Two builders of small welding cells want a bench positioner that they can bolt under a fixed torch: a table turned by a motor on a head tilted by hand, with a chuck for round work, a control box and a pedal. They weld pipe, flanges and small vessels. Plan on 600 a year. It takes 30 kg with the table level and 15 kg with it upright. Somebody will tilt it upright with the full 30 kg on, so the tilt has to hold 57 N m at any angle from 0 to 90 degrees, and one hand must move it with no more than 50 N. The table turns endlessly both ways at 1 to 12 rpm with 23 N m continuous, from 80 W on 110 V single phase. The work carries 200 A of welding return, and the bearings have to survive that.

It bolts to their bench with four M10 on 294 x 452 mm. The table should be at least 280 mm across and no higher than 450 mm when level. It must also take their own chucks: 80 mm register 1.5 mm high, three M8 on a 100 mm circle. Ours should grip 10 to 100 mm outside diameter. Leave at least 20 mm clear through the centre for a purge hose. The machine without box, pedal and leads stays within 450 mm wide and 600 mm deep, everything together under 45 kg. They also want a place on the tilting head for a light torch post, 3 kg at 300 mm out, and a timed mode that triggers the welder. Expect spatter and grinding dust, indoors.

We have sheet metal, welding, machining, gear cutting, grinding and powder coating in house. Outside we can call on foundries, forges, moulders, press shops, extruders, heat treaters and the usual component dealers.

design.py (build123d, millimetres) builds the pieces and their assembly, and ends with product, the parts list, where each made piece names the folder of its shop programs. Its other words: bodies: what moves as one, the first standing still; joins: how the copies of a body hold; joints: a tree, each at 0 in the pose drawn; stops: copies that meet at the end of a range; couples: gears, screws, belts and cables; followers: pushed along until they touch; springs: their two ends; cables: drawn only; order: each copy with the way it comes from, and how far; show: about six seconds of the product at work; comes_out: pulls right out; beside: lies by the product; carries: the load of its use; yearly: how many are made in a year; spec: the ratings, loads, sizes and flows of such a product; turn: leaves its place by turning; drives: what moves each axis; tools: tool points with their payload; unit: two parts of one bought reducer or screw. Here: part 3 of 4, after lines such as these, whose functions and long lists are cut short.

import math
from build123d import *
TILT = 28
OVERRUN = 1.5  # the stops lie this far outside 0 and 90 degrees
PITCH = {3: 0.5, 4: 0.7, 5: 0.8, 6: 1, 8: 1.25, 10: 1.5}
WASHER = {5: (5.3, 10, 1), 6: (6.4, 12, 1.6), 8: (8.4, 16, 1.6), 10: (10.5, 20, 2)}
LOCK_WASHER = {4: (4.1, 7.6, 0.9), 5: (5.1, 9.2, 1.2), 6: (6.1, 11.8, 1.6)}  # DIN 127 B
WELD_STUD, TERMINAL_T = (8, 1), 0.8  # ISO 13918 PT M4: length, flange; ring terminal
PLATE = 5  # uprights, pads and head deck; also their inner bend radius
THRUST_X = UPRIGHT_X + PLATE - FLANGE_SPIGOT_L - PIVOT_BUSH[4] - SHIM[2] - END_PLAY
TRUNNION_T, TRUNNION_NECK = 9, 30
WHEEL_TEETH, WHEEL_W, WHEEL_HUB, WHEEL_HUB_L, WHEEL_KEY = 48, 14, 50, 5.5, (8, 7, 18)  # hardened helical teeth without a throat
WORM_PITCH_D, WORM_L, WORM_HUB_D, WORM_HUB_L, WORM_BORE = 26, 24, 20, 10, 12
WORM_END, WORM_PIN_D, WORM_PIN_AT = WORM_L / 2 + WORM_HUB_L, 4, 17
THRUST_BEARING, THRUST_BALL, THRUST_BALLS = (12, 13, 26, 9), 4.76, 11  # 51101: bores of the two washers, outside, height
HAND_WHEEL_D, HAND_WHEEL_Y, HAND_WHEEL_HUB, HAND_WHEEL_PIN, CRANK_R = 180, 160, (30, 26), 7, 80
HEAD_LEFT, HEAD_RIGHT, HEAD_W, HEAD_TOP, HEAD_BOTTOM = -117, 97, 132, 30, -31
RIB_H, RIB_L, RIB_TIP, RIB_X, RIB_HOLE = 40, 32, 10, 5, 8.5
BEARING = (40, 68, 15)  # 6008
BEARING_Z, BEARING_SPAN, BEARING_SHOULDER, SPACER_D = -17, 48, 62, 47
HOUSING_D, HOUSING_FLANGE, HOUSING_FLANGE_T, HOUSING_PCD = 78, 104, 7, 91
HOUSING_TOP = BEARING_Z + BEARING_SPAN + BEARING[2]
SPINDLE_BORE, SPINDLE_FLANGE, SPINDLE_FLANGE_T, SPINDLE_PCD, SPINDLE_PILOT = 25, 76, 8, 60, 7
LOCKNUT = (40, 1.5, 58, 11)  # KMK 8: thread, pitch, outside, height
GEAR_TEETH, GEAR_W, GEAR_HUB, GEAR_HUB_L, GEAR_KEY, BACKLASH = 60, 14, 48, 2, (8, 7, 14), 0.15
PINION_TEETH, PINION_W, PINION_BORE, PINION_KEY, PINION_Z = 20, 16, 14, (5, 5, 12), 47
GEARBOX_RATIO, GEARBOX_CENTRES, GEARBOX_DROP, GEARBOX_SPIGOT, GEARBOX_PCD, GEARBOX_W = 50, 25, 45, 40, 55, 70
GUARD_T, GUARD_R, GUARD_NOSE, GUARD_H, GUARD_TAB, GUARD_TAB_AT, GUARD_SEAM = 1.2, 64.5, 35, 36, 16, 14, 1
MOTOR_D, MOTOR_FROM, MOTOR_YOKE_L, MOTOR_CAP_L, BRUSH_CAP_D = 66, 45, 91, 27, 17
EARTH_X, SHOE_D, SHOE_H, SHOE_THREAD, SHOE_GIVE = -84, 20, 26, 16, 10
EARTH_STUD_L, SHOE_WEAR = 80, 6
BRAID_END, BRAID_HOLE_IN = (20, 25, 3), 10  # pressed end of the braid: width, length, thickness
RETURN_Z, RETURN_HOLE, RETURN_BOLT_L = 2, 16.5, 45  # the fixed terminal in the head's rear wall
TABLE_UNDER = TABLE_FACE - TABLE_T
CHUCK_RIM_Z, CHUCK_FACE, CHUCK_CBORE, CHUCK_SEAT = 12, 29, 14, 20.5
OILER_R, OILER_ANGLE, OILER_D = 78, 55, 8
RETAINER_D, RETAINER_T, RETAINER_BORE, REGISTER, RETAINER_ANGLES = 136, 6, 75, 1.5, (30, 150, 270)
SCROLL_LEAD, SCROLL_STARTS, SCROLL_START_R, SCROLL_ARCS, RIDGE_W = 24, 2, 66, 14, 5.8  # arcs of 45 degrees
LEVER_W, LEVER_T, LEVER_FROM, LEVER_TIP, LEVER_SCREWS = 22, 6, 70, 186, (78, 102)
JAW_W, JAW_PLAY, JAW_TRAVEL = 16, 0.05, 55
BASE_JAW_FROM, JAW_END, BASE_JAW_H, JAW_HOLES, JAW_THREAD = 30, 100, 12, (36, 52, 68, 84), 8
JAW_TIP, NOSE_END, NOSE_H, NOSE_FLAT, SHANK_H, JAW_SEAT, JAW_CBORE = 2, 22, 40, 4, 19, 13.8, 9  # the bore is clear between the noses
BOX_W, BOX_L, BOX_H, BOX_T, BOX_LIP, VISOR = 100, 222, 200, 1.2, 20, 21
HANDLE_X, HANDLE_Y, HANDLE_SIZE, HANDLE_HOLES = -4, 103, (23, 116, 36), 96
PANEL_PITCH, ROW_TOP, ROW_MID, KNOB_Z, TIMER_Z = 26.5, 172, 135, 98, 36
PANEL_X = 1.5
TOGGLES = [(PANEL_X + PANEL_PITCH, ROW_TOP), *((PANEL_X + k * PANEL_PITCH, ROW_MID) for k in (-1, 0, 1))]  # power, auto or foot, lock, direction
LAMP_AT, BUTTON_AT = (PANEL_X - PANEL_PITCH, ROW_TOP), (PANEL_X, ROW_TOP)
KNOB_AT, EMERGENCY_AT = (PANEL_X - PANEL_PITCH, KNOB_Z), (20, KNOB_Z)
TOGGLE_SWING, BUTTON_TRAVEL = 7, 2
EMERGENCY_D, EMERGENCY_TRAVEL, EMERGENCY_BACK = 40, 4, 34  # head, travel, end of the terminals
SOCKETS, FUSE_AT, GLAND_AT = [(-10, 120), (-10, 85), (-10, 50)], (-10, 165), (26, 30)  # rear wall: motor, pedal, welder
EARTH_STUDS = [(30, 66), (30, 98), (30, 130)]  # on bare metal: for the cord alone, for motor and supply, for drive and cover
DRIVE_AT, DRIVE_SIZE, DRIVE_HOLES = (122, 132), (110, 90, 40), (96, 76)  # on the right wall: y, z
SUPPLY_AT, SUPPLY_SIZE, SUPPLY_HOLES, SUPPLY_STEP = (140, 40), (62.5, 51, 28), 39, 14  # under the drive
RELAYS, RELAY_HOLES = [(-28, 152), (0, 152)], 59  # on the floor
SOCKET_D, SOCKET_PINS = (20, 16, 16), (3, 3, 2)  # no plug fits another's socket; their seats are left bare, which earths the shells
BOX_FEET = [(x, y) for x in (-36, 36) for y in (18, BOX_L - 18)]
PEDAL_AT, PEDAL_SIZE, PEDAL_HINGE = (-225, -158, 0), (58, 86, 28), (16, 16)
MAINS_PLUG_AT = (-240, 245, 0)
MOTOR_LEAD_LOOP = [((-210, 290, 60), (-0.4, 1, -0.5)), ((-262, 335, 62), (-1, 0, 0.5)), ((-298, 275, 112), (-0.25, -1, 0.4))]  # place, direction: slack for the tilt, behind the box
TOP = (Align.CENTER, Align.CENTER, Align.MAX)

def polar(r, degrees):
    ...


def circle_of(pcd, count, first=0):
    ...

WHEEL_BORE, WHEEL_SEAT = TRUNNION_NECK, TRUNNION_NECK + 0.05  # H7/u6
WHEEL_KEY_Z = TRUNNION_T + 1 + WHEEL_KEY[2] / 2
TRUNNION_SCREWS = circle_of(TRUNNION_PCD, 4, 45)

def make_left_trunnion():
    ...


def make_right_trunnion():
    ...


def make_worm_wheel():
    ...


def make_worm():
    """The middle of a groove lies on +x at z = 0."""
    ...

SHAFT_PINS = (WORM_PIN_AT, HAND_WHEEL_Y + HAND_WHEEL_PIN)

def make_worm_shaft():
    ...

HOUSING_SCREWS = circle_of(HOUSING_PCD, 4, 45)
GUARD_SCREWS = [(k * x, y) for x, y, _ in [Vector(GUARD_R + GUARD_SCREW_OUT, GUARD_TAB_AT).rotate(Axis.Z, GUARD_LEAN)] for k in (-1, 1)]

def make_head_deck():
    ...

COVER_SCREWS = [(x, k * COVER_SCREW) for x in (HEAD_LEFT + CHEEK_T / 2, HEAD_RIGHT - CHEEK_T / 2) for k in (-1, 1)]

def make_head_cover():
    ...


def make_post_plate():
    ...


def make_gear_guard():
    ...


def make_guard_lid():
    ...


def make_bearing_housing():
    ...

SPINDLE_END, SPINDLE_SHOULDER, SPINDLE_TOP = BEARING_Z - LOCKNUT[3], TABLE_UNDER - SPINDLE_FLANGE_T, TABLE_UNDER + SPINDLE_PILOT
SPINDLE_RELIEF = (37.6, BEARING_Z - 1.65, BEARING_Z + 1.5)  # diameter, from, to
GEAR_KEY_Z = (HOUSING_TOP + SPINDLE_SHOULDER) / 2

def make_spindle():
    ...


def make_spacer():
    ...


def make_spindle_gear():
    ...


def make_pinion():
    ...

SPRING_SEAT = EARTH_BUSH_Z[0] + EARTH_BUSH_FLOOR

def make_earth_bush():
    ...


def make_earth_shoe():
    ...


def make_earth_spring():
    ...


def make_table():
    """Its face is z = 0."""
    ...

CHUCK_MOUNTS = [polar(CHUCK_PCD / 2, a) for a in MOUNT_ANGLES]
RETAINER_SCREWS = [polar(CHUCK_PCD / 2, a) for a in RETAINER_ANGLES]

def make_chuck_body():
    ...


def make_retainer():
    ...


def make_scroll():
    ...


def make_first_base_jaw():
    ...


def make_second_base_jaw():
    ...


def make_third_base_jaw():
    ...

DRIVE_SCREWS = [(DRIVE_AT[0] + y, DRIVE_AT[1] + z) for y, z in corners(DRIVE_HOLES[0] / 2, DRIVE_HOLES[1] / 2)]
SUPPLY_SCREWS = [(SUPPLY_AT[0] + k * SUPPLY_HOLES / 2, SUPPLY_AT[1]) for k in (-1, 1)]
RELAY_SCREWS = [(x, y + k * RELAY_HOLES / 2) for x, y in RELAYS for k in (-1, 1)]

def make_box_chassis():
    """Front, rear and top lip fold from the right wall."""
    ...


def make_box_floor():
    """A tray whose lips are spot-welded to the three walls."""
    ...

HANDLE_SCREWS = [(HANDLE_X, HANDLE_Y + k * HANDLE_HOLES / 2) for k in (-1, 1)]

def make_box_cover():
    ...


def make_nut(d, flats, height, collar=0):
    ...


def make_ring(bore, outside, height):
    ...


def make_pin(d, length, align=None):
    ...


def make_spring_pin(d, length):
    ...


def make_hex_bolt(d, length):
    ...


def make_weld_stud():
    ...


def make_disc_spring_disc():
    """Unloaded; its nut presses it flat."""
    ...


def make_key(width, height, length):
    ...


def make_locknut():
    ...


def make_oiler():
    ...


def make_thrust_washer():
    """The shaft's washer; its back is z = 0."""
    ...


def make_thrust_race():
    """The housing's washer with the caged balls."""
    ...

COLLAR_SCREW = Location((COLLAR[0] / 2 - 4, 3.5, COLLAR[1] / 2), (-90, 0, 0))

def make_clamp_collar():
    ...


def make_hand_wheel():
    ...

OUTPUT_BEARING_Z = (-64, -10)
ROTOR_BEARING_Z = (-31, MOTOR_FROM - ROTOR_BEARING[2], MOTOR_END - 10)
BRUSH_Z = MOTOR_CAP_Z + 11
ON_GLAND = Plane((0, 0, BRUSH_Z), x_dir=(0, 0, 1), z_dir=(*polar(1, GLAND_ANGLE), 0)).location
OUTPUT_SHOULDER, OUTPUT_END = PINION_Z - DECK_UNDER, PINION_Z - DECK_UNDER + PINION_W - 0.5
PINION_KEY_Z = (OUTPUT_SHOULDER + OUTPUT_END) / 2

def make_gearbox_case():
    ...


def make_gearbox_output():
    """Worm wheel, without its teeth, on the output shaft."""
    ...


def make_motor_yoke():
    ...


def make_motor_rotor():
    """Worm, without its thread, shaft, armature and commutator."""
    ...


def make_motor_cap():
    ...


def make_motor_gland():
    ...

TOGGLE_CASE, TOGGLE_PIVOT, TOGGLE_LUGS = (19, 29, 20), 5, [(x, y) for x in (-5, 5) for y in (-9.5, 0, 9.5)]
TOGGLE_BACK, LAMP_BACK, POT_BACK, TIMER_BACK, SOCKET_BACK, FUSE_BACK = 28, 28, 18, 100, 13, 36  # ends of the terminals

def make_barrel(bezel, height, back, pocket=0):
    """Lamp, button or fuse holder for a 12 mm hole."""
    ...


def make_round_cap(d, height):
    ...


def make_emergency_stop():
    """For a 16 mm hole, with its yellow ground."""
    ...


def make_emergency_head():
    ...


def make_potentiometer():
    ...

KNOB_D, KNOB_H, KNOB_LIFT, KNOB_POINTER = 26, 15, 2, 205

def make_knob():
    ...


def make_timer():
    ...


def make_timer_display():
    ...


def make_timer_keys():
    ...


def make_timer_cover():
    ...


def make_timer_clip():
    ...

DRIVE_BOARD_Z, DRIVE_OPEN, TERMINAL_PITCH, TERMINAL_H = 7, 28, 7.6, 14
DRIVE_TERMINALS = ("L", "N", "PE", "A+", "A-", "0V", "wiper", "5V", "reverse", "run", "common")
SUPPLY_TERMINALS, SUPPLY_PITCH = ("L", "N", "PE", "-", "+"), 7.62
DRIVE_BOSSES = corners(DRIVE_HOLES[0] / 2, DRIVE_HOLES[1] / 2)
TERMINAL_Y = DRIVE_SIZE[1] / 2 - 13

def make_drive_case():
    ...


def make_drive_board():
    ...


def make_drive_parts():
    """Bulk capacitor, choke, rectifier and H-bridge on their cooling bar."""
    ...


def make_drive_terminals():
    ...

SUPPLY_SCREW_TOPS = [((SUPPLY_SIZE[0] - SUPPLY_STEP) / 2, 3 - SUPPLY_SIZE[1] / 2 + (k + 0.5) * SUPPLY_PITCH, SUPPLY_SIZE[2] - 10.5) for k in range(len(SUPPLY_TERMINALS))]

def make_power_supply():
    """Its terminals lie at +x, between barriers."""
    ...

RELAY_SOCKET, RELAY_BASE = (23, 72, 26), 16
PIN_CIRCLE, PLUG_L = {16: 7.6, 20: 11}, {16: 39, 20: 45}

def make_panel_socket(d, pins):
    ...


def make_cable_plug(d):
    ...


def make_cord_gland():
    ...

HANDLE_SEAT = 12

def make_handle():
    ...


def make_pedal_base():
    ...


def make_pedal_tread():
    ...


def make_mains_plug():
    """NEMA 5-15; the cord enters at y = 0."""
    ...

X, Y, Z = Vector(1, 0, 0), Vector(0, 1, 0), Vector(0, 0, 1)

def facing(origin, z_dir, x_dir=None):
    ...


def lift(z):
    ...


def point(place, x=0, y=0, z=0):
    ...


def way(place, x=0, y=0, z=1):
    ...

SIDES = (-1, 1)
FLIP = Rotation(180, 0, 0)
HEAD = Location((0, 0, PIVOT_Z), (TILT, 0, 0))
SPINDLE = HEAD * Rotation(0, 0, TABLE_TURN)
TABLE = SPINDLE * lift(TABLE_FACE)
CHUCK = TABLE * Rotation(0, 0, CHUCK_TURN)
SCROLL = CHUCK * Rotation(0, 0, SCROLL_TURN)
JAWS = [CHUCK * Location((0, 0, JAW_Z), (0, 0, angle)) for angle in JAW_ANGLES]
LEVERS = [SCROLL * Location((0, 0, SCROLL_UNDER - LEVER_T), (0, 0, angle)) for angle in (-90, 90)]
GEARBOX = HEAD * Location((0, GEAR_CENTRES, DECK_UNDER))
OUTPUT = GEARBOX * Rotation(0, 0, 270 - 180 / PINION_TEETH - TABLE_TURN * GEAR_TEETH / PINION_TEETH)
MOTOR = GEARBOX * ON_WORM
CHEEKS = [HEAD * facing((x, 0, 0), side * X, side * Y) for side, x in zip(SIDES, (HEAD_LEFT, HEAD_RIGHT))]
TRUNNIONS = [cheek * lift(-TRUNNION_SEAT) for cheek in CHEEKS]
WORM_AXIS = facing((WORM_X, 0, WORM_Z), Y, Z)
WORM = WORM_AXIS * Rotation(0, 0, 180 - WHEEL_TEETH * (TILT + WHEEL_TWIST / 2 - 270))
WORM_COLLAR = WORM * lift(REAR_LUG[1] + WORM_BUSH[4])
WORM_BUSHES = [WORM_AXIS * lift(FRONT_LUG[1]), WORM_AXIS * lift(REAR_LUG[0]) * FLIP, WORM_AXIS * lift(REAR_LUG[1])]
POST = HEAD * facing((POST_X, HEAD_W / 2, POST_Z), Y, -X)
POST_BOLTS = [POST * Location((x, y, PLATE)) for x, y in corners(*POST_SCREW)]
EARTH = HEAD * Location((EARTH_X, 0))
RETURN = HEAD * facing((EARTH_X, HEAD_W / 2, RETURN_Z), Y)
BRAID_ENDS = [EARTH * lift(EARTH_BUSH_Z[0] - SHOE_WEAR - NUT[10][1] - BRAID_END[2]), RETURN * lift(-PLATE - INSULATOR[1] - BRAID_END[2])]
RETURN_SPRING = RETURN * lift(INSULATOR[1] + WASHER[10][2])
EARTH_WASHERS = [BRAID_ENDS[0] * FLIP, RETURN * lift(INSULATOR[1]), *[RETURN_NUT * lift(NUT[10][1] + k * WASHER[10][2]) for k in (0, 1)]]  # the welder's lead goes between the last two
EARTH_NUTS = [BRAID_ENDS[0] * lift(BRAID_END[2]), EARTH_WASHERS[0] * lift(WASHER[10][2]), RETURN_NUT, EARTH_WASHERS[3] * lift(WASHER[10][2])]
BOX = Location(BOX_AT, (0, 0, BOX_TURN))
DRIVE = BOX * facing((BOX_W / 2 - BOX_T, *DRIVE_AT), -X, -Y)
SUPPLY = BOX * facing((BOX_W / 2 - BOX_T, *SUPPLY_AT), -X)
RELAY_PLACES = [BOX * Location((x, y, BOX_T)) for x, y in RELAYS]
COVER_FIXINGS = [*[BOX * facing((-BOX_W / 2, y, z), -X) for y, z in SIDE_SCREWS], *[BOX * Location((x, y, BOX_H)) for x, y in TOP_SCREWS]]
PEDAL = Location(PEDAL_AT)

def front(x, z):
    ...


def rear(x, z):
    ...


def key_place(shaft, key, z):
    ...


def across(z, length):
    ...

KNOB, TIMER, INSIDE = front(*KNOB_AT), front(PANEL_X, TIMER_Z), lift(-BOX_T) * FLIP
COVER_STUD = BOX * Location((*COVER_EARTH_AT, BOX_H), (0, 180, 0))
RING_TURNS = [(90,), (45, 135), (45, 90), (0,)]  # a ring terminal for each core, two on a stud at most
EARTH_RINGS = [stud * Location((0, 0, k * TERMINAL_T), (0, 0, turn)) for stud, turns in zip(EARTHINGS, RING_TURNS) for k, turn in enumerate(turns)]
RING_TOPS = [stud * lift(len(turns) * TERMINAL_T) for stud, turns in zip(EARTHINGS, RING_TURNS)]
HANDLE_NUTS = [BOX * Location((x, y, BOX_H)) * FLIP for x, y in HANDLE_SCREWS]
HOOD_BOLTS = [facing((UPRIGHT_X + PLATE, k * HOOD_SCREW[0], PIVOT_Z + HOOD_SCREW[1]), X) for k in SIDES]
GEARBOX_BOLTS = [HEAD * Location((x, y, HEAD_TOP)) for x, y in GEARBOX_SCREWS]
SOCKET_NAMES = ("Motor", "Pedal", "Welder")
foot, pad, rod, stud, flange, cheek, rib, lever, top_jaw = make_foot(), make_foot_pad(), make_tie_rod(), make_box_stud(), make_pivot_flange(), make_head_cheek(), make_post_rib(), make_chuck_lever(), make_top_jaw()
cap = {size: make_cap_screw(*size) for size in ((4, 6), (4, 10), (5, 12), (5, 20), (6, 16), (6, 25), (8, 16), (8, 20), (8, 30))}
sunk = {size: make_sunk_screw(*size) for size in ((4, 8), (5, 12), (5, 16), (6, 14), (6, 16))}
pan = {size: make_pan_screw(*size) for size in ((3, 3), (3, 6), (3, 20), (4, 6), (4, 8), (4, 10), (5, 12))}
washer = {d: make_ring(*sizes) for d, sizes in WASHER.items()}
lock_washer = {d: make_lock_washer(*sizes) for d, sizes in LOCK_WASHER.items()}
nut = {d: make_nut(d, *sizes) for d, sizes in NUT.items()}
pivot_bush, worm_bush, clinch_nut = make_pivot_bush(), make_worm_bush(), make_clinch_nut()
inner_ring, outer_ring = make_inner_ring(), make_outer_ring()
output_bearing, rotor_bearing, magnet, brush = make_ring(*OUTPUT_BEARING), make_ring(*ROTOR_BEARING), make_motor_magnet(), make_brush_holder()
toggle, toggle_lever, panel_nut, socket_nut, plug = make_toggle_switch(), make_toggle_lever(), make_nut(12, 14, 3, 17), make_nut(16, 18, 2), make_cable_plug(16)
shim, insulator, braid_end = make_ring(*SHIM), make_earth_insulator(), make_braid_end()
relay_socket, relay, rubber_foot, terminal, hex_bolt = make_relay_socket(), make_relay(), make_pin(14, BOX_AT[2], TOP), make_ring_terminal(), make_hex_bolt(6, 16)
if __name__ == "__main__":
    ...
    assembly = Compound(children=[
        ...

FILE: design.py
        *[bolt * pan[4, 10] for bolt in HOOD_BOLTS],  # Hood screw
        *[place * worm_bush for place in WORM_BUSHES],  # Worm bush
        WORM_AXIS * lift(WORM_END + THRUST_BEARING[3]) * FLIP * make_thrust_race(),  # Thrust race-1
        WORM * lift(WORM_END) * make_thrust_washer(),  # Thrust washer-1
        WORM_COLLAR * make_clamp_collar(),  # Worm collar-1
        WORM_COLLAR * COLLAR_SCREW * cap[4, 10],  # Collar screw-1
        WORM * make_worm(),  # Worm-1
        WORM * make_worm_shaft(),  # Worm shaft-1
        WORM * across(SHAFT_PINS[0], WORM_HUB_D) * make_spring_pin(WORM_PIN_D, WORM_HUB_D),  # Worm pin-1
        WORM * lift(HAND_WHEEL_Y) * make_hand_wheel(),  # Hand wheel-1
        WORM * across(SHAFT_PINS[1], HAND_WHEEL_HUB[0]) * make_spring_pin(WORM_PIN_D, HAND_WHEEL_HUB[0]),  # Hand wheel pin-1
        HEAD * make_head_deck(),  # Head deck-1
        *[place * cheek for place in CHEEKS],  # Head cheek
        TRUNNIONS[0] * make_left_trunnion(),  # Left trunnion-1
        TRUNNIONS[1] * make_right_trunnion(),  # Right trunnion-1
        *[place * Location((x, y, TRUNNION_T)) * sunk[6, 16] for place in TRUNNIONS for x, y in TRUNNION_SCREWS],  # Trunnion screw
        *[HEAD * facing((side * THRUST_X, 0, 0), side * X) * shim for side in SIDES],  # Trunnion shim
        TRUNNIONS[1] * key_place(WHEEL_BORE, WHEEL_KEY, WHEEL_KEY_Z) * make_key(*WHEEL_KEY),  # Wheel key-1
        TRUNNIONS[1] * lift(TRUNNION_T + WHEEL_HUB_L) * make_worm_wheel(),  # Worm wheel-1
        HEAD * lift(HEAD_BOTTOM) * make_head_cover(),  # Head cover-1
        *[HEAD * Location((x, y, HEAD_BOTTOM)) * FLIP * pan[4, 8] for x, y in COVER_SCREWS],  # Head cover screw
        POST * make_post_plate(),  # Post plate-1
        *[POST * facing((k * RIB_X + PLATE / 2, 0, PLATE), -X, Z) * rib for k in SIDES],  # Post rib
        *[bolt * washer[5] for bolt in POST_BOLTS],  # Post washer
        *[bolt * lift(WASHER[5][2]) * cap[5, 12] for bolt in POST_BOLTS],  # Post screw
        HEAD * make_bearing_housing(),  # Bearing housing-1
        *[HEAD * Location((x, y, HEAD_TOP + HOUSING_FLANGE_T)) * cap[5, 12] for x, y in HOUSING_SCREWS],  # Housing screw
        *[HEAD * lift(BEARING_Z + k * BEARING_SPAN) * outer_ring for k in (0, 1)],  # Bearing outer ring
        *[SPINDLE * lift(BEARING_Z + k * BEARING_SPAN) * inner_ring for k in (0, 1)],  # Bearing inner ring
        SPINDLE * lift(BEARING_Z + BEARING[2]) * make_spacer(),  # Spacer-1
        SPINDLE * make_spindle(),  # Spindle-1
        SPINDLE * key_place(BEARING[0], GEAR_KEY, GEAR_KEY_Z) * make_key(*GEAR_KEY),  # Gear key-1
        SPINDLE * lift(HOUSING_TOP + GEAR_HUB_L) * make_spindle_gear(),  # Spindle gear-1
        SPINDLE * lift(SPINDLE_END) * make_locknut(),  # Locknut-1
        GEARBOX * make_gearbox_case(),  # Gearbox case-1
        OUTPUT * make_gearbox_output(),  # Gearbox output-1
        *[GEARBOX * lift(z) * output_bearing for z in OUTPUT_BEARING_Z],  # Gearbox bearing
        *[MOTOR * lift(z) * rotor_bearing for z in ROTOR_BEARING_Z],  # Motor bearing
        MOTOR * lift(MOTOR_FROM) * make_motor_yoke(),  # Motor stator-1
        *[MOTOR * Location((0, 0, MOTOR_FROM), (0, 0, turn)) * magnet for turn in (20, 200)],  # Motor magnet
        MOTOR * make_motor_rotor(),  # Motor rotor-1
        MOTOR * make_motor_cap(),  # Motor end cap-1
        *[MOTOR * facing((0, 0, BRUSH_Z), k * X) * brush for k in SIDES],  # Motor brush
        MOTOR * ON_GLAND * make_motor_gland(),  # Motor gland-1
        *[bolt * lock_washer[6] for bolt in GEARBOX_BOLTS],  # Gearbox washer
        *[bolt * lift(LOCK_WASHER[6][2]) * hex_bolt for bolt in GEARBOX_BOLTS],  # Gearbox screw
        OUTPUT * key_place(PINION_BORE, PINION_KEY, PINION_KEY_Z) * make_key(*PINION_KEY),  # Pinion key-1
        OUTPUT * lift(OUTPUT_SHOULDER) * make_pinion(),  # Pinion-1
        OUTPUT * lift(OUTPUT_SHOULDER + PINION_W) * make_ring(5.3, 20, 1.5),  # Pinion washer-1
        OUTPUT * lift(OUTPUT_SHOULDER + PINION_W + 1.5) * pan[5, 12],  # Pinion screw-1
        HEAD * lift(HEAD_TOP) * make_gear_guard(),  # Gear guard-1
        HEAD * lift(HEAD_TOP + GUARD_H) * make_guard_lid(),  # Guard lid-1
        *[HEAD * Location((x, y, HEAD_TOP + GUARD_T)) * cap[4, 6] for x, y in GUARD_SCREWS],  # Guard screw
        EARTH * make_earth_bush(),  # Earth bush-1
        EARTH * lift(SPRING_SEAT) * make_earth_spring(),  # Earth spring-1
        EARTH * lift(TABLE_UNDER - SHOE_H) * make_earth_shoe(),  # Earth shoe-1
        EARTH * lift(TABLE_UNDER - SHOE_H + SHOE_THREAD - 1) * make_pin(10, EARTH_STUD_L, TOP),  # Earth stud-1
        *[place * braid_end for place in BRAID_ENDS],  # Braid end
        *[place * insulator for place in (RETURN * lift(-PLATE) * FLIP, RETURN)],  # Earth insulator
        BRAID_ENDS[1] * FLIP * make_hex_bolt(10, RETURN_BOLT_L),  # Earth bolt-1
        *[place * nut[10] for place in EARTH_NUTS],  # Earth nut
        *[place * washer[10] for place in EARTH_WASHERS],  # Earth washer
        RETURN_SPRING * make_disc_spring_disc(),  # Earth disc spring-1
        TABLE * make_table(),  # Table-1
        *[TABLE * Location((x, y, -REGISTER - 0.5)) * sunk[6, 14] for x, y in circle_of(SPINDLE_PCD, 6)],  # Table screw
        CHUCK * make_chuck_body(),  # Chuck body-1
        CHUCK * Location((*polar(OILER_R, OILER_ANGLE), CHUCK_FACE)) * make_oiler(),  # Oiler-1
        CHUCK * make_retainer(),  # Retainer-1
        *[CHUCK * Location(at) * FLIP * sunk[5, 16] for at in RETAINER_SCREWS],  # Retainer screw
        *[CHUCK * Location((x, y, CHUCK_SEAT)) * cap[8, 30] for x, y in CHUCK_MOUNTS],  # Chuck screw
        SCROLL * make_scroll(),  # Scroll-1
        *[place * lever for place in LEVERS],  # Chuck lever
        *[place * Location((r, 0)) * FLIP * sunk[5, 12] for place in LEVERS for r in LEVER_SCREWS],  # Lever screw
        JAWS[0] * make_first_base_jaw(),  # First base jaw-1
        JAWS[1] * make_second_base_jaw(),  # Second base jaw-1
        JAWS[2] * make_third_base_jaw(),  # Third base jaw-1
        *[jaw * lift(BASE_JAW_H) * top_jaw for jaw in JAWS],  # Top jaw
        *[jaw * Location((x, 0, BASE_JAW_H + JAW_SEAT)) * cap[5, 20] for jaw in JAWS for x in JAW_HOLES[1:3]],  # Jaw screw
        BOX * make_box_chassis(),  # Box chassis-1
        BOX * make_box_floor(),  # Box floor-1
        BOX * make_box_cover(),  # Box cover-1
        *[place * INSIDE * clinch_nut for place in COVER_FIXINGS],  # Clinch nut
        *[place * lift(BOX_T) * pan[4, 6] for place in COVER_FIXINGS],  # Box screw
        *[BOX * Location(at) * rubber_foot for at in BOX_FEET],  # Rubber foot
        BOX * Location((HANDLE_X, HANDLE_Y, BOX_H + BOX_T)) * make_handle(),  # Handle-1
        *[BOX * Location((x, y, BOX_H + BOX_T + HANDLE_SEAT)) * cap[5, 20] for x, y in HANDLE_SCREWS],  # Handle screw
        *[place * lock_washer[5] for place in HANDLE_NUTS],  # Handle washer
        *[place * lift(LOCK_WASHER[5][2]) * nut[5] for place in HANDLE_NUTS],  # Handle nut
        *[front(*at) * toggle for at in TOGGLES],  # Toggle switch
        *[front(*at) * Location((0, 0, TOGGLE_PIVOT), (-TOGGLE_SWING, 0, 0)) * toggle_lever for at in TOGGLES],  # Toggle lever
        *[front(*at) * panel_nut for at in TOGGLES],  # Toggle nut
        front(*LAMP_AT) * make_barrel(15, 5, LAMP_BACK, 10),  # Pilot lamp-1
        front(*LAMP_AT) * make_round_cap(10, 9),  # Lamp lens-1
        front(*BUTTON_AT) * make_barrel(17, 6, LAMP_BACK, 11.1),  # Reset button-1
        front(*BUTTON_AT) * lift(BUTTON_TRAVEL) * make_round_cap(11, 10),  # Button cap-1
        front(*EMERGENCY_AT) * make_emergency_stop(),  # Emergency stop-1
        front(*EMERGENCY_AT) * lift(EMERGENCY_TRAVEL) * make_emergency_head(),  # Emergency head-1
        front(*EMERGENCY_AT) * INSIDE * socket_nut,  # Emergency nut-1
        rear(*FUSE_AT) * make_barrel(16, 10, FUSE_BACK),  # Fuse holder-1
        *[place * INSIDE * panel_nut for place in (front(*LAMP_AT), front(*BUTTON_AT), rear(*FUSE_AT))],  # Panel nut
        KNOB * make_potentiometer(),  # Potentiometer-1
        KNOB * lift(-5.9) * make_pin(6, 5.9 + KNOB_LIFT + KNOB_H - 2),  # Potentiometer shaft-1
        KNOB * make_nut(8, 11, 2),  # Potentiometer nut-1
        KNOB * lift(KNOB_LIFT) * make_knob(),  # Speed knob-1
        KNOB * lift(KNOB_LIFT + KNOB_H) * make_round_cap(15, 1),  # Knob cap-1
        TIMER * make_timer(),  # Timer-1
        TIMER * Location((0, 11, 5)) * make_timer_display(),  # Timer display-1
        TIMER * Location((0, -9, 5)) * make_timer_keys(),  # Timer keys-1
        TIMER * lift(5) * make_timer_cover(),  # Timer cover-1
        TIMER * lift(-BOX_T) * make_timer_clip(),  # Timer clip-1
        DRIVE * make_drive_case(),  # Drive case-1
        DRIVE * lift(DRIVE_BOARD_Z) * make_drive_board(),  # Drive board-1
        DRIVE * lift(DRIVE_BOARD_Z + 1.6) * make_drive_parts(),  # Drive power stage-1
        DRIVE * Location((0, TERMINAL_Y, DRIVE_BOARD_Z + 1.6)) * make_drive_terminals(),  # Drive terminals-1
        *[BOX * facing((BOX_W / 2, y, z), X) * pan[3, 6] for y, z in DRIVE_SCREWS],  # Drive screw
        SUPPLY * make_power_supply(),  # Power supply-1
        *[BOX * facing((BOX_W / 2, y, z), X) * pan[3, 3] for y, z in SUPPLY_SCREWS],  # Supply screw
        *[place * relay_socket for place in RELAY_PLACES],  # Relay socket
        *[place * lift(RELAY_SOCKET[2]) * relay for place in RELAY_PLACES],  # Relay
        *[BOX * Location(at) * FLIP * pan[3, 20] for at in RELAY_SCREWS],  # Relay screw
        *[BOX * Location((x, y, BOX_T + RELAY_BASE)) * nut[3] for x, y in RELAY_SCREWS],  # Relay nut
        rear(*SOCKETS[0]) * make_panel_socket(SOCKET_D[0], SOCKET_PINS[0]),  # Motor socket-1
        rear(*SOCKETS[1]) * make_panel_socket(SOCKET_D[1], SOCKET_PINS[1]),  # Pedal socket-1
        rear(*SOCKETS[2]) * make_panel_socket(SOCKET_D[2], SOCKET_PINS[2]),  # Welder socket-1
        rear(*SOCKETS[0]) * make_nut(20, 23, 2),  # Motor socket nut-1
        *[rear(*at) * socket_nut for at in SOCKETS[1:]],  # Socket nut
        rear(*SOCKETS[0]) * make_cable_plug(SOCKET_D[0]),  # Motor plug-1
        rear(*SOCKETS[1]) * plug,  # Pedal plug-1
        rear(*SOCKETS[2]) * plug,  # Welder plug-1
        rear(*GLAND_AT) * make_cord_gland(),  # Cord gland-1
        rear(*GLAND_AT) * INSIDE * make_nut(16, 20, 4),  # Gland nut-1
        *[rear(*at) * pan[4, 10] for at in EARTH_STUDS],  # Earthing screw
        COVER_STUD * make_weld_stud(),  # Cover stud-1
        COVER_STUD * washer[6],  # Cover stud washer-1
        *[place * terminal for place in EARTH_RINGS],  # Earthing terminal
        *[place * lock_washer[4] for place in RING_TOPS],  # Earthing washer
        *[place * lift(LOCK_WASHER[4][2]) * nut[4] for place in RING_TOPS],  # Earthing nut
        PEDAL * make_pedal_base(),  # Pedal base-1
        PEDAL * make_pedal_tread(),  # Pedal tread-1
        Location(MAINS_PLUG_AT) * make_mains_plug(),  # Mains plug-1
    ])


# ---- The product

BLUE, BLACK, BLACKENED, BRIGHT, PLASTIC = "#129be8 paint", "#222225 paint", "blackened steel", "zinc steel", "black plastic"
S235, S355, C45, FREE_CUTTING, CASE_STEEL, DC01 = "mild steel S235", "structural steel S355", "steel C45", "free-cutting steel 11SMnPb30", "case-hardening steel 16MnCr5", "steel DC01"
LAMINATE, BROWN = "phenolic laminate", "#7a4a25 plastic"
GEARMOTOR = "DC motor 110 V 80 W 1800 rpm with worm gearbox 50:1, 8 N m"
DC_DRIVE = "reversing DC motor speed controller module with ramps and isolated inputs, 110 V AC in, 0 to 110 V DC out, current limit 0.5 to 4 A"
TIME_RELAY = "digital timer DH48S, 24 V DC 3 W, with socket"

TOGGLE_SWITCH = "short-lever toggle switch, 12 mm bush, DPDT, 10 A 250 V"
FOOT_SWITCH = "foot switch, momentary, 10 A 250 V, 58 x 86"
POTENTIOMETER = "rotary potentiometer 24 mm, 10k linear, M8"
SPINDLE_BEARING = "ball bearing 6008-2RS, 40 x 68 x 15"
WORM_BEARING = "axial ball bearing 51101, 12 x 26 x 9, greased"
LAMP, BUTTON, CONTROL_KNOB = "panel indicator lamp 12 mm, neon, 110 V, red", "panel push button 12 mm, momentary, break contact, 2 A 250 V", "fluted push-on knob, 26 x 16, 6 mm shaft"
EMERGENCY_STOP = "emergency stop button 16 mm, latching, turn to release, red 40 mm head on yellow ground, break contact with direct opening, 5 A 250 V"
PLUG_IN_RELAY = "plug-in relay MY2, coil 24 V DC, 5 A, on its socket"
TILT_RANGE = [-OVERRUN - TILT, 90 + OVERRUN - TILT]
GEAR_RATIO = GEAR_TEETH / PINION_TEETH
JAW_CLOSE = 0.8
JAW_NAMES = ("First base jaw", "Second base jaw", "Third base jaw")
TOGGLE_NAMES = ("power switch", "mode switch", "lock switch", "direction switch")


def made(name, material, finish, **more):
    return {name: {"folder": name.lower().replace(" ", "_"), "material": material, "finish": finish, **more}}


def bought(name, what, finish=None, material=None, grams=None, **more):
    given = {"bought": what, "finish": finish, "material": material, "grams": grams, **more}
    return {name: {word: value for word, value in given.items() if value is not None}}


def thread(d, pitch, z0, z1, male=False, at=(0, 0)):
    return {"male": male, "d": d, "pitch": pitch, "from": [*at, z0], "to": [*at, z1]}


def spring_washer(name, d, grams):
    return bought(name, "spring lock washer M{}, DIN 127 B, {} x {} x {}".format(d, *LOCK_WASHER[d]), BRIGHT, "spring steel", grams)


def connector(name, d, pins):
    """The reversed kind: the box carries the shrouded contacts, the lead the pins."""
    rating, grams = {16: ("125 V, 5 A", 12), 20: ("250 V, 10 A", 20)}[d]
    return {**bought(f"{name} socket", f"GX aviation connector, reversed, {d} mm panel socket, {pins} female contacts, {rating}", "nickel", "zinc alloy", grams, threads=[thread(d, 1, -BOX_T, 10, True)]),
            **bought(f"{name} plug", f"GX aviation plug GX{d}-{pins}, reversed, {pins} pins, cable clamp, {rating}", "nickel", "zinc alloy", 2 * grams, threads=[thread(d, 1, 3, 10)])}


def copies(name, last, first=1):
    return [f"{name}-{k}" for k in range(first, last + 1)]


def put(what, place=Location(), toward=Z, travel=40, **more):
    return {"put": [what] if isinstance(what, str) else what, "from": way(place, *toward), "travel": travel, **more}


def put_inside(what, back):
    """Through the box's open side, then into its hole."""
    return {"put": what, "path": [list(Vector(way(BOX, *Y)) * back), list(Vector(way(BOX, *X)) * -BOX_W)]}


def group(name, first, *steps):
    return {"group": name, "steps": [{"put": [first]}, *steps]}


def hinge(name, on, moves, place, axis=Z, **more):
    return {"name": name, "type": "hinge", "on": on, "moves": moves, "at": point(place), "axis": way(place, *axis), **more}


def cable(d, finish, *stops):
    """stops: (body, place, point, direction)."""
    return {"d": d, "finish": finish, "through": [[body, point(place, *at), way(place, *toward)] for body, place, at, toward in stops]}


def wire(colour, start, end, *via):
    """One core inside the control box, between two terminals, each (point, direction out of it)."""
    places = [Vector(at) for at in (start[0], *via, end[0])]
    ways = [start[1], *(after - before for before, after in zip(places, places[2:])), -end[1]]
    return cable(1.8, f"{colour} plastic", *[("frame", BOX, at, toward) for at, toward in zip(places, ways)])


def panel_lug(at, depth, dx=0, dz=0):
    return (at[0] + dx, depth, at[1] + dz), Y


def rear_lug(at, depth, dx=0, dz=0):
    return (at[0] + dx, BOX_L - depth, at[1] + dz), -Y


def toggle_lug(switch, lug):
    """Lugs 1 and 4 are the poles; they close on 0 and 3, or on 2 and 5."""
    return panel_lug(TOGGLES[switch], TOGGLE_BACK, *TOGGLE_LUGS[lug])


def drive_terminal(name):
    k = DRIVE_TERMINALS.index(name) - (len(DRIVE_TERMINALS) - 1) / 2
    return (BOX_W / 2 - BOX_T - DRIVE_BOARD_Z - 1.6 - TERMINAL_H + 2, DRIVE_AT[0] + k * TERMINAL_PITCH, DRIVE_AT[1] + TERMINAL_Y), -X


def supply_terminal(name):
    return point(BOX.inverse() * SUPPLY, *SUPPLY_SCREW_TOPS[SUPPLY_TERMINALS.index(name)]), -X


def relay_terminal(relay, pin):
    """MY2: coil 13 and 14; 9 closes on 5, and 12 on 8."""
    dx, dy = {13: (-1, -32), 14: (1, -32), 9: (-1, -22), 12: (1, -22), 5: (-1, 28), 8: (1, 28)}[pin]
    return (RELAYS[relay][0] + 7.5 * dx, RELAYS[relay][1] + dy, BOX_T + RELAY_BASE), Z


def timer_terminal(pin):
    """DH48S: supply 2 and 7; 8 opens from 5 when the time is up."""
    return panel_lug((PANEL_X, TIMER_Z), TIMER_BACK, {5: -14, 8: -5, 7: 5, 2: 14}[pin], 15)


def socket_pin(socket, pin):
    return rear_lug(SOCKETS[socket], SOCKET_BACK, *circle_of(PIN_CIRCLE[SOCKET_D[socket]], SOCKET_PINS[socket], 90)[pin])


def earthing(k):
    place = BOX.inverse() * EARTH_RINGS[k]
    return point(place, 0, -14.5, 2), Vector(way(place, *-Y))


def earth_stack(k):
    rings = copies("Earthing terminal", sum(map(len, RING_TURNS[:k])))[-len(RING_TURNS[k - 1]):]
    return [*rings, f"Earthing washer-{k}", f"Earthing nut-{k}"]


def side_frame(side):
    n, out = side + 1, SIDES[side] * X
    upright_name = ("Left upright-1", "Right upright-1")[side]
    return [
        put(copies("Foot pad", 2 * n, 2 * n - 1), toward=-Z), put(upright_name),
        *([put("Stop block-1", toward=X), put(copies("Box stud", 3), toward=-X), put(copies("Stud screw", 3), toward=X)] if side == 0 else []),
        group(f"pivot {n}", f"Pivot flange-{n}", put(f"Pivot bush-{n}", toward=-out), put(f"Vent screw-{n}", toward=out)),
        put(f"@pivot {n}", toward=out), *[put(copies(f"Flange {name}", 4 * n, 4 * n - 3), toward=out) for name in ("washer", "lock washer", "screw")], put(copies("Flange nut", 4 * n, 4 * n - 3), toward=-out)]


MOTOR_FIXED = ["Gearbox case-1", *copies("Gearbox bearing", 2), *copies("Motor bearing", 3), "Motor stator-1", *copies("Motor magnet", 2), "Motor end cap-1", *copies("Motor brush", 2), "Motor gland-1"]
POWER, MODE, LOCK, DIRECTION = range(4)
RUN, TRIGGER = range(2)
CORD_RING, MOTOR_RING, SUPPLY_RING, DRIVE_RING, COVER_RING, COVER_END = range(6)
BRAID_EXIT = (0, BRAID_END[1] - BRAID_HOLE_IN, BRAID_END[2] / 2)
CORD_END = rear_lug(GLAND_AT, 10)
WORLD = Location()

product = {
    "name": "Rotary welding positioner, 30 kg, with lever chuck, control box and pedal",
    "yearly": 600,
    "pieces": {
        **made("Foot", S235, BLUE), **made("Foot pad", S235, BLUE), **made("Left upright", S235, BLUE), **made("Right upright", S235, BLUE), **made("Stop block", S235, BLUE),
        **made("Tie rod", FREE_CUTTING, BLACKENED), **made("Box stud", FREE_CUTTING, BLACKENED), **made("Pivot flange", C45, BLACKENED),
        **made("Left trunnion", C45, BLACKENED), **made("Right trunnion", C45, BLACKENED), **made("Worm wheel", C45, BLACKENED),
        **made("Worm", C45, "steel"), **made("Worm shaft", C45, "steel"), **made("Worm bracket", S235, BLACKENED), **made("Tilt hood", DC01, BLUE), **made("Hood side", DC01, BLUE),
        **made("Head deck", S235, BLACK), **made("Head cheek", S235, BLACK), **made("Head cover", DC01, BLACK), **made("Post plate", S235, BLACK), **made("Post rib", S235, BLACK),
        **made("Gear guard", DC01, BLUE), **made("Guard lid", DC01, BLUE), **made("Bearing housing", C45, BLACKENED), **made("Spacer", S235, "steel"),
        **made("Spindle", C45, "steel", threads=[thread(*LOCKNUT[:2], SPINDLE_END, SPINDLE_RELIEF[1], True)]), **made("Spindle gear", C45, "steel"), **made("Pinion", C45, "steel"),
        **made("Earth bush", LAMINATE, BROWN), **made("Earth insulator", LAMINATE, BROWN), **made("Earth shoe", "copper", "copper"), **made("Earth spring", "spring steel", "steel"),
        **made("Table", S235, "bright steel"), **made("Chuck body", "cast iron", "#08684f paint"), **made("Retainer", S235, BLACKENED), **made("Scroll", CASE_STEEL, BLACKENED),
        **made("Chuck lever", S355, BLACKENED), **{k: v for name in (*JAW_NAMES, "Top jaw") for k, v in made(name, CASE_STEEL, BLACKENED).items()},
        **made("Box chassis", DC01, BLUE), **made("Box floor", DC01, BLUE), **made("Box cover", DC01, BLUE),
        **bought("Rod washer", "ISO7089 M8"), **bought("Rod screw", "ISO4762 M8x20", BLACKENED), **bought("Stud screw", "ISO4762 M6x16", BLACKENED),
        **bought("Flange washer", "ISO7089 M6", BRIGHT), **bought("Flange screw", "ISO4762 M6x25", BRIGHT), **bought("Flange nut", "ISO4032 M6", BLACKENED), **bought("Vent screw", "ISO10642 M4x8", BRIGHT),
        **spring_washer("Flange lock washer", 6, 0.8), **spring_washer("Gearbox washer", 6, 0.8), **spring_washer("Handle washer", 5, 0.4), **spring_washer("Earthing washer", 4, 0.2),
        **bought("Bracket washer", "ISO7089 M8"), **bought("Bracket screw", "ISO4762 M8x16", BLACKENED), **bought("Hood nut", "CLINCH M4"), **bought("Hood screw", "ISO7045 M4x10", BLACKENED), **bought("Trunnion screw", "ISO10642 M6x16", BLACKENED),
        **bought("Head cover screw", "ISO7045 M4x8", BLACKENED), **bought("Post washer", "ISO7089 M5"), **bought("Post screw", "ISO4762 M5x12", BLACKENED),
        **bought("Housing screw", "ISO4762 M5x12", BLACKENED), **bought("Gearbox screw", "ISO4017 M6x16", BLACKENED), **bought("Guard screw", "ISO4762 M4x6", BLACKENED),
        **bought("Pinion screw", "ISO7045 M5x12"), **bought("Pinion washer", "large washer 5.3 x 20 x 1.5", BRIGHT, "steel", 3),
        **bought("Table screw", "ISO10642 M6x14", BLACKENED), **bought("Retainer screw", "ISO10642 M5x16", BLACKENED), **bought("Chuck screw", "ISO4762 M8x30", BRIGHT),
        **bought("Lever screw", "ISO10642 M5x12", BLACKENED), **bought("Jaw screw", "ISO4762 M5x20", BRIGHT),
        **bought("Worm pin", "slotted spring pin ISO 8752 4 x 20, heavy duty", "steel", "spring steel", 1.2), **bought("Hand wheel pin", "slotted spring pin ISO 8752 4 x 30, heavy duty", "steel", "spring steel", 1.8),
        **bought("Earth stud", f"ROD M10x{EARTH_STUD_L}", "brass", "brass"), **bought("Earth nut", "ISO4032 M10", "brass", "brass"), **bought("Earth washer", "ISO7089 M10", "brass", "brass"),
        **bought("Earth bolt", f"ISO4017 M10x{RETURN_BOLT_L}", "brass", "brass"), **bought("Braid end", "pressed end of a flat copper braid, 35 mm2, 100 long, for M10, 200 A", "tinned", "copper", 11),
        **bought("Earth disc spring", "disc spring DIN 2093 A, 20 x 10.2 x 1.1, 1520 N", BLACKENED, "spring steel 51CrV4", 2),
        **bought("Thrust race", WORM_BEARING, "steel", "bearing steel", 13.6), **bought("Thrust washer", WORM_BEARING, "steel", "bearing steel", 8.4),
        **bought("Worm collar", "slit clamping collar 12 x 28 x 11", BLACKENED, "steel", 38, threads=[{"male": False, "d": 4, "pitch": PITCH[4], "from": point(COLLAR_SCREW, z=-4.25), "to": point(COLLAR_SCREW, z=-12)}]),
        **bought("Collar screw", "ISO4762 M4x10", BLACKENED), **bought("Trunnion shim", "shim ring 25 x 35 x 0.5, steel, DIN 988", "steel", "steel", 1.85),
        **bought("Pivot bush", "flanged composite bush 25 x 28 x 11.5, flange 35", "tin-plated steel", "mild steel strip with sintered bronze and PTFE lining", 14.7), **bought("Worm bush", "flanged sintered bush 12 x 18 x 12, flange 24 x 3", "bronze", "sintered bronze", 15),
        **bought("Wheel key", "parallel key DIN 6885 A 8 x 7 x 18", "steel", "steel", 7), **bought("Gear key", "parallel key DIN 6885 A 8 x 7 x 14", "steel", "steel", 5),
        **bought("Pinion key", "parallel key DIN 6885 A 5 x 5 x 12", "steel", "steel", 2),
        **bought("Bearing outer ring", SPINDLE_BEARING, "steel", "bearing steel", 130), **bought("Bearing inner ring", SPINDLE_BEARING, "steel", "bearing steel", 65),
        **bought("Locknut", "slotted locknut KMK 8 with locking insert, M40 x 1.5", "steel", "steel", 100, threads=[thread(*LOCKNUT[:2], 0, LOCKNUT[3])]),
        **bought("Hand wheel", "spoked hand wheel 180 mm with revolving handle, bore 12", PLASTIC, "bakelite", 380), **bought("Oiler", "press-in ball oiler 8 mm", "brass", "brass", 3),
        **bought("Gearbox case", GEARMOTOR, "aluminium", "aluminium", 430, threads=[thread(6, 1, 0, -10, at=at) for at in circle_of(GEARBOX_PCD, 4, 45)]),
        **bought("Gearbox output", GEARMOTOR, "steel", "steel", 250, threads=[thread(5, 0.8, OUTPUT_END, OUTPUT_END - 12)]),
        **bought("Gearbox bearing", GEARMOTOR, "steel", "bearing steel", 39), **bought("Motor bearing", GEARMOTOR, "steel", "bearing steel", 19),
        **bought("Motor stator", GEARMOTOR, "#27344d paint", "steel", 620), **bought("Motor magnet", GEARMOTOR, "dark grey plastic", "ferrite", 122),
        **bought("Motor rotor", GEARMOTOR, "copper", "steel", 850), **bought("Motor end cap", GEARMOTOR, "aluminium", "aluminium", 140),
        **bought("Motor brush", GEARMOTOR, PLASTIC, "bakelite", 6), **bought("Motor gland", GEARMOTOR, "nickel", "brass", 12),
        **bought("Clinch nut", "CLINCH M4"), **bought("Box screw", "ISO7045 M4x6", BRIGHT), **bought("Rubber foot", "FOOT 14x3"),
        **bought("Handle", "bridge handle, holes 96 apart", PLASTIC, "PA6-GF30", 38), **bought("Handle screw", "ISO4762 M5x20", BRIGHT), **bought("Handle nut", "ISO4032 M5"),
        **bought("Toggle switch", TOGGLE_SWITCH, "nickel", "thermoset plastic", 24, threads=[thread(12, 1, -BOX_T, 7, True)]), **bought("Toggle lever", TOGGLE_SWITCH, "chrome", "brass", 5),
        **{k: v for name in ("Toggle nut", "Panel nut") for k, v in bought(name, "panel nut M12x1", "nickel", "brass", 2, threads=[thread(12, 1, 0, 3)]).items()},
        **bought("Pilot lamp", LAMP, PLASTIC, "PA6", 5, threads=[thread(12, 1, -10, 0, True)]), **bought("Lamp lens", LAMP, "#c4141c plastic", "PC", 0.4),
        **bought("Reset button", BUTTON, PLASTIC, "PA6", 6, threads=[thread(12, 1, -10, 0, True)]), **bought("Button cap", BUTTON, "#12903a plastic", "ABS", 0.6),
        **bought("Emergency stop", EMERGENCY_STOP, "#f2b800 plastic", "PA6", 20, threads=[thread(16, 1, -10, 0, True)]), **bought("Emergency head", EMERGENCY_STOP, "#c4141c plastic", "PA6", 12),
        **bought("Emergency nut", "panel nut M16x1", "nickel", "brass", 1.4, threads=[thread(16, 1, 0, 2)]),
        **bought("Fuse holder", "panel fuse holder with fuse 5 x 20, T 5 A 250 V", PLASTIC, "bakelite", 7, threads=[thread(12, 1, -10, 0, True)]),
        **bought("Potentiometer", POTENTIOMETER, BRIGHT, "steel", 18, threads=[thread(8, 0.75, -BOX_T, 6, True)]), **bought("Potentiometer shaft", POTENTIOMETER, "aluminium", "aluminium", 2),
        **bought("Potentiometer nut", "panel nut M8x0.75", "nickel", "brass", 1, threads=[thread(8, 0.75, 0, 2)]),
        **bought("Speed knob", CONTROL_KNOB, PLASTIC, "ABS", 6), **bought("Knob cap", CONTROL_KNOB, "aluminium", "aluminium", 0.5),
        **bought("Timer", TIME_RELAY, "light grey plastic", "ABS V0", 170), **bought("Timer display", TIME_RELAY, "#5a1c22 plastic", "PC", 0.3),
        **bought("Timer keys", TIME_RELAY, "dark grey plastic", "ABS", 1), **bought("Timer cover", TIME_RELAY, "clear", "PC", 6), **bought("Timer clip", "panel mounting clip for 48 x 48 timer", PLASTIC, "acetal", 8),
        **bought("Drive case", DC_DRIVE, "chrome", "aluminium", 110, threads=[thread(3, 0.5, 0, DRIVE_BOARD_Z, at=at) for at in DRIVE_BOSSES]),
        **bought("Drive board", DC_DRIVE, "#14532d plastic", "FR4", 35), **bought("Drive power stage", DC_DRIVE, PLASTIC, "aluminium", 110), **bought("Drive terminals", DC_DRIVE, "#58b647 plastic", "PA6 V0", 25),
        **bought("Drive screw", "ISO7045 M3x6"), **bought("Relay screw", "ISO7045 M3x20"), **bought("Relay nut", "ISO4032 M3"),
        **bought("Power supply", "enclosed power supply 24 V 15 W, 0.625 A, 62.5 x 51 x 28", "aluminium", "aluminium", 130, threads=[thread(3, 0.5, 0, 2, at=(k * SUPPLY_HOLES / 2, 0)) for k in SIDES]),
        **bought("Supply screw", "ISO7045 M3x3"), **bought("Relay socket", PLUG_IN_RELAY, PLASTIC, "PA6 V0", 32), **bought("Relay", PLUG_IN_RELAY, "clear", "PC", 35),
        **{k: v for socket in zip(SOCKET_NAMES, SOCKET_D, SOCKET_PINS) for k, v in connector(*socket).items()},
        **bought("Socket nut", "panel nut M16x1", "nickel", "brass", 1.4, threads=[thread(16, 1, 0, 2)]), **bought("Motor socket nut", "panel nut M20x1", "nickel", "brass", 2.4, threads=[thread(20, 1, 0, 2)]),
        **bought("Cord gland", "cable gland M16x1.5 with strain relief", PLASTIC, "PA6", 7, threads=[thread(16, 1.5, -9, 0, True)]), **bought("Gland nut", "gland nut M16x1.5", PLASTIC, "PA6", 1, threads=[thread(16, 1.5, 0, 4)]),
        **bought("Earthing screw", "ISO7045 M4x10"), **bought("Earthing terminal", "ring terminal M4, 1.5 mm2", "tinned", "copper", 1), **bought("Earthing nut", "ISO4032 M4"),
        **bought("Cover stud washer", "ISO7089 M6"),  # round the stud's flange, as a seat for the terminal
        **bought("Cover stud", "weld stud M4 x 8, ISO 13918 PT, steel 4.8, copper plated", "copper plated steel", S235, 0.7, threads=[thread(4, PITCH[4], 2, WELD_STUD[0], True)]),
        **bought("Pedal base", FOOT_SWITCH, BLACK, "steel", 95), **bought("Pedal tread", FOOT_SWITCH, BLACK, "steel", 75), **bought("Mains plug", "mains plug NEMA 5-15, 125 V 15 A, earthed", PLASTIC, "PVC", 30),
    },
    "bodies": {
        "frame": ["Foot-1"],
        "hand wheel": ["Worm-1", "Worm shaft-1", "Worm pin-1", "Thrust washer-1", "Worm collar-1", "Collar screw-1", "Hand wheel-1", "Hand wheel pin-1"],
        "head": ["Head deck-1", *copies("Head cheek", 2), "Left trunnion-1", "Right trunnion-1", *copies("Trunnion screw", 8), *copies("Trunnion shim", 2), "Wheel key-1", "Worm wheel-1",
                 "Head cover-1", *copies("Head cover screw", 4), "Post plate-1", *copies("Post rib", 2), *copies("Post washer", 4), *copies("Post screw", 4), "Bearing housing-1", *copies("Housing screw", 4),
                 *copies("Bearing outer ring", 2), *MOTOR_FIXED, *copies("Gearbox washer", 4), *copies("Gearbox screw", 4), "Gear guard-1", "Guard lid-1", *copies("Guard screw", 2),
                 "Earth bush-1", "Earth spring-1", *copies("Earth insulator", 2), "Braid end-2", "Earth bolt-1", "Earth disc spring-1", *copies("Earth nut", 4, 3), *copies("Earth washer", 4, 2)],
        "earth shoe": ["Earth shoe-1", "Earth stud-1", *copies("Earth nut", 2), "Braid end-1", "Earth washer-1"],
        "rotor": ["Motor rotor-1"],
        "pinion": ["Gearbox output-1", "Pinion key-1", "Pinion-1", "Pinion washer-1", "Pinion screw-1"],
        "table": ["Spindle-1", *copies("Bearing inner ring", 2), "Spacer-1", "Gear key-1", "Spindle gear-1", "Locknut-1", "Table-1", *copies("Table screw", 6),
                  "Chuck body-1", "Oiler-1", "Retainer-1", *copies("Retainer screw", 3), *copies("Chuck screw", 3)],
        "scroll": ["Scroll-1", *copies("Chuck lever", 2), *copies("Lever screw", 4)],
        **{f"jaw {k}": [f"{name}-1", f"Top jaw-{k}", *copies("Jaw screw", 2 * k, 2 * k - 1)] for k, name in enumerate(JAW_NAMES, 1)},
        "pedal": ["Pedal tread-1"],
        "reset button": ["Button cap-1"],
        "emergency head": ["Emergency head-1"],
        "speed knob": ["Potentiometer shaft-1", "Speed knob-1", "Knob cap-1"],
        **{name: [f"Toggle lever-{k}"] for k, name in enumerate(TOGGLE_NAMES, 1)},
    },
    "joins": [
        # MAG fillet welds
        *[[f"Foot pad-{k}", f"Foot-{(k + 1) // 2}", "weld"] for k in range(1, 5)], ["Left upright-1", "Foot-1", "weld"], ["Right upright-1", "Foot-2", "weld"], ["Stop block-1", "Left upright-1", "weld"],
        *[[name, "Head deck-1", "weld"] for name in copies("Head cheek", 2)], *[[name, "Post plate-1", "weld"] for name in copies("Post rib", 2)],
        # Tack welds, spot welds and a stud weld
        ["Guard lid-1", "Gear guard-1", "weld"], ["Hood side-1", "Tilt hood-1", "weld"], ["Box floor-1", "Box chassis-1", "weld"], ["Cover stud-1", "Box cover-1", "weld"],
        # The screws of pinion, trunnions, table, retainer and levers are set with a releasable thread locker, which is not listed
        *[[f"Pivot bush-{k}", f"Pivot flange-{k}", "press"] for k in (1, 2)], *[[name, "Worm bracket-1", "press"] for name in copies("Worm bush", 3)],
        ["Worm pin-1", "Worm shaft-1", "press"], ["Hand wheel pin-1", "Worm shaft-1", "press"], ["Worm wheel-1", "Right trunnion-1", "press"],
        ["Worm collar-1", "Worm shaft-1", "clamp"], *[[name, "Spindle-1", "press"] for name in copies("Bearing inner ring", 2)],
        ["Earth bush-1", "Head deck-1", "press"], ["Earth stud-1", "Earth shoe-1", "solder"], ["Oiler-1", "Chuck body-1", "press"],
        *[[name, "Box chassis-1", "press"] for name in copies("Clinch nut", 6)], *[[name, "Tilt hood-1", "press"] for name in copies("Hood nut", 2)], *[[name, "Box floor-1", "glue"] for name in copies("Rubber foot", 4)],
        ["Timer clip-1", "Timer-1", "clamp"], ["Speed knob-1", "Potentiometer shaft-1", "press"], ["Lamp lens-1", "Pilot lamp-1", "press"],
    ],
    "joints": [
        # Rated: 30 kg level, 15 kg upright, which with table and chuck is 42 N m. The gear is sized for all 30 kg at the jaws, upright: 57 N m, or 1180 N on the teeth and the thrust bearing.
        # The collar is set without end float, and the bracket to 0.08 of backlash: 0.1 degree of tilt.
        hinge("tilt", "frame", "head", HEAD, X, range=TILT_RANGE, holds_by=["Worm wheel-1", "Worm-1"]),
        hinge("turn", "head", "table", HEAD),
        hinge("hand wheel", "frame", "hand wheel", WORM_AXIS, range=[-WHEEL_TEETH * end for end in TILT_RANGE[::-1]]),
        hinge("pinion", "head", "pinion", GEARBOX),
        hinge("rotor", "head", "rotor", MOTOR),
        # Turned further than this, the scroll winds the jaws out of their slots; the ranges end while they still hold
        hinge("scroll", "table", "scroll", TABLE, range=[-360 * JAW_TRAVEL / SCROLL_LEAD, 360 * JAW_CLOSE / SCROLL_LEAD]),
        *[{"name": f"jaw {k}", "type": "slide", "on": "table", "moves": f"jaw {k}", "at": point(jaw, JAW_HOLES[2]), "axis": way(jaw, *X), "range": [-JAW_CLOSE, JAW_TRAVEL], "comes_out": True} for k, jaw in enumerate(JAWS, 1)],
        {"name": "earth shoe", "type": "slide", "on": "head", "moves": "earth shoe", "at": point(EARTH, z=TABLE_UNDER - SHOE_H), "axis": way(EARTH), "range": [-SHOE_GIVE, 0]},
        # A foot works the pedal; its spring, the reset button's and the emergency stop's latch are inside the bought units
        hinge("pedal", "frame", "pedal", PEDAL * Location((0, *PEDAL_HINGE)), X, range=[0, 5], holds_by="hand"),
        {"name": "reset", "type": "slide", "on": "frame", "moves": "reset button", "at": point(front(*BUTTON_AT)), "axis": way(BOX, *Y), "range": [0, BUTTON_TRAVEL]},
        {"name": "emergency stop", "type": "slide", "on": "frame", "moves": "emergency head", "at": point(front(*EMERGENCY_AT)), "axis": way(BOX, *Y), "range": [0, EMERGENCY_TRAVEL]},
        hinge("speed", "frame", "speed knob", KNOB, range=[-265, 35]),
        *[hinge(name, "frame", name, front(*at) * lift(TOGGLE_PIVOT), X, range=[0, 2 * TOGGLE_SWING], holds_by=[f"Toggle lever-{k}", f"Toggle switch-{k}"]) for k, (name, at) in enumerate(zip(TOGGLE_NAMES, TOGGLES), 1)],
    ],
    "stops": [{"joint": "tilt", "at": end, "between": ["Head cheek-1", "Stop block-1"]} for end in TILT_RANGE],
    "springs": [{"copy": "Earth spring-1", "from": ["head", point(EARTH, z=SPRING_SEAT)], "to": ["earth shoe", point(EARTH, z=TABLE_UNDER - SHOE_H)]}],
    "followers": [{"joint": "earth shoe", "between": ["Earth shoe-1", "Table-1"], "toward": 1}],
    "couples": [
        {"follows": "tilt", "drive": "hand wheel", "ratio": -1 / WHEEL_TEETH, "between": ["Worm wheel-1", "Worm-1"]},
        {"follows": "pinion", "drive": "turn", "ratio": -GEAR_RATIO, "between": ["Pinion-1", "Spindle gear-1"]},
        {"follows": "rotor", "drive": "pinion", "ratio": GEARBOX_RATIO, "between": ["Motor rotor-1", "Gearbox output-1"], "unit": True},
        *[{"follows": f"jaw {k}", "drive": "scroll", "ratio": -SCROLL_LEAD / 360, "between": [f"{name}-1", "Scroll-1"]} for k, name in enumerate(JAW_NAMES, 1)],
    ],
    # 1800 rpm through 150 : 1 is 12 rpm. Rated: the gearbox's 8 N m through the spur pair; peak: the motor's 0.42 N m, at the drive's current limit, through a worm of 55% efficiency.
    # 30 kg at 50 mm off centre asks 19 N m, with the shoe's drag and a start in a quarter of a second.
    "drives": [{"joint": "turn", "by": ["Motor stator-1", "Motor rotor-1"], "rated": 23, "peak": 33, "speed": 72}],
    "tools": [{"on": "Table-1", "at": point(JAWS[0], z=BASE_JAW_H + NOSE_H), "payload_kg": 30}],
    # Mains rail: 110 V AC, 1.5 A, from the plug through the cord gland, the 5 A fuse, the two-pole power switch and the emergency stop button to the drive, the pilot lamp and the 24 V supply.
    # Armature rail: 0 to 110 V DC from the drive, whose limit is set to 1 A, through the 250 V motor socket and the motor lead, whose third core earths the head.
    # Control rail: 24 V DC, 0.2 A, isolated, for the pedal, both relays and the timer; the pedal's lead has two cores and carries no mains. In the box all cores are insulated for mains.
    # Speed: the 10k potentiometer on the drive's 5 V. Direction: a switch on the drive's reverse input; the drive ramps to rest before it reverses.
    # Start: the pedal feeds the run relay, which enables the drive. With the mode switch on foot only the table turns; on auto the trigger relay starts the welder and the timer runs too.
    # With the lock switch on, the run relay holds itself until the reset button is pressed or, on auto, the timer runs out.
    # Stop: the power switch or the emergency stop button cuts drive and trigger, and the latch drops out, so that nothing restarts. The machine has no brake, encoder or fan.
    # The motor lead has 690 between gland and plug, which stand 550 apart with the table upright; its loop pays out as the head tilts.
    "cables": [
        cable(6, "black rubber", ("head", MOTOR * ON_GLAND, (0, 0, 45), Z), ("head", MOTOR, (-85, 20, BRUSH_Z), (-1, -0.7, 0)), ("frame", WORLD, (-45, 230, 218), (-1, 0, -0.6)), ("frame", WORLD, (-93, 230, 198), (-1, 0, -0.2)),
              ("frame", WORLD, (-145, 230, 180), (-0.6, 0, -1)), ("frame", WORLD, (-175, 232, 123), (-0.7, 0.4, -1)),
              *[("frame", WORLD, at, toward) for at, toward in MOTOR_LEAD_LOOP], ("frame", rear(*SOCKETS[0]), (0, 0, PLUG_L[20]), -Z)),
        cable(4, "black rubber", ("frame", PEDAL, (6, PEDAL_SIZE[1] / 2 - 3.5, 6), Y), ("frame", WORLD, (-209, 20, 3), Y), ("frame", WORLD, (-215, 170, 3), (-0.1, 1, 0)),
              ("frame", BOX, (22, BOX_L + 90, 55), (-0.6, 0, 1)), ("frame", rear(*SOCKETS[1]), (0, 0, PLUG_L[16]), -Z)),
        cable(4, "black rubber", ("frame", rear(*SOCKETS[2]), (0, 0, PLUG_L[16]), Z), ("frame", BOX, (20, BOX_L + 115, 0), (1, 1, 0)), ("frame", BOX, (75, BOX_L + 150, 0), (1, 0.4, 0))),
        cable(7, "black rubber", ("frame", Location(MAINS_PLUG_AT), (0, 0, 11), -Y), ("frame", rear(*GLAND_AT), (0, 0, 25), -Z), ("frame", BOX, *CORD_END)),
        cable(BRAID_END[2], "copper", ("earth shoe", BRAID_ENDS[0], BRAID_EXIT, Y), ("head", EARTH, (0, 45, -23), Y), ("head", BRAID_ENDS[1], BRAID_EXIT, -Y)),
        # Mains
        wire("red", CORD_END, rear_lug(FUSE_AT, FUSE_BACK, 0, -3), (16, 192, 55), (4, 186, 120), (-6, 172, 152)),
        wire("red", rear_lug(FUSE_AT, FUSE_BACK, 0, 3), toggle_lug(POWER, 1), (0, 90, 186)),
        wire("blue", CORD_END, toggle_lug(POWER, 4), (20, 190, 60), (20, 190, 165), (20, 150, 190), (26, 70, 186)),
        wire("red", toggle_lug(POWER, 0), panel_lug(EMERGENCY_AT, EMERGENCY_BACK, 4), (22, 54, 135)),
        wire("red", panel_lug(EMERGENCY_AT, EMERGENCY_BACK, -4), drive_terminal("L"), (8, 46, 122), (4, 46, 155), (-2, 66, 170)),
        wire("blue", toggle_lug(POWER, 3), drive_terminal("N"), (20, 48, 164), (-3, 70, 163)),
        wire("red", panel_lug(LAMP_AT, LAMP_BACK, 0, 3), drive_terminal("L")),
        wire("blue", panel_lug(LAMP_AT, LAMP_BACK, 0, -3), drive_terminal("N")),
        wire("red", panel_lug(EMERGENCY_AT, EMERGENCY_BACK, -4), supply_terminal("L"), (16, 56, 80), (12, 130, 76), (14, 160, 64)),
        wire("blue", toggle_lug(POWER, 3), supply_terminal("N"), (26, 57, 135), (22, 60, 84), (15, 130, 72), (15, 158, 57)),
        # Protective earth
        wire("green", CORD_END, earthing(CORD_RING), (20, 192, 36), (4, 192, 56), (0, 208, 65)),
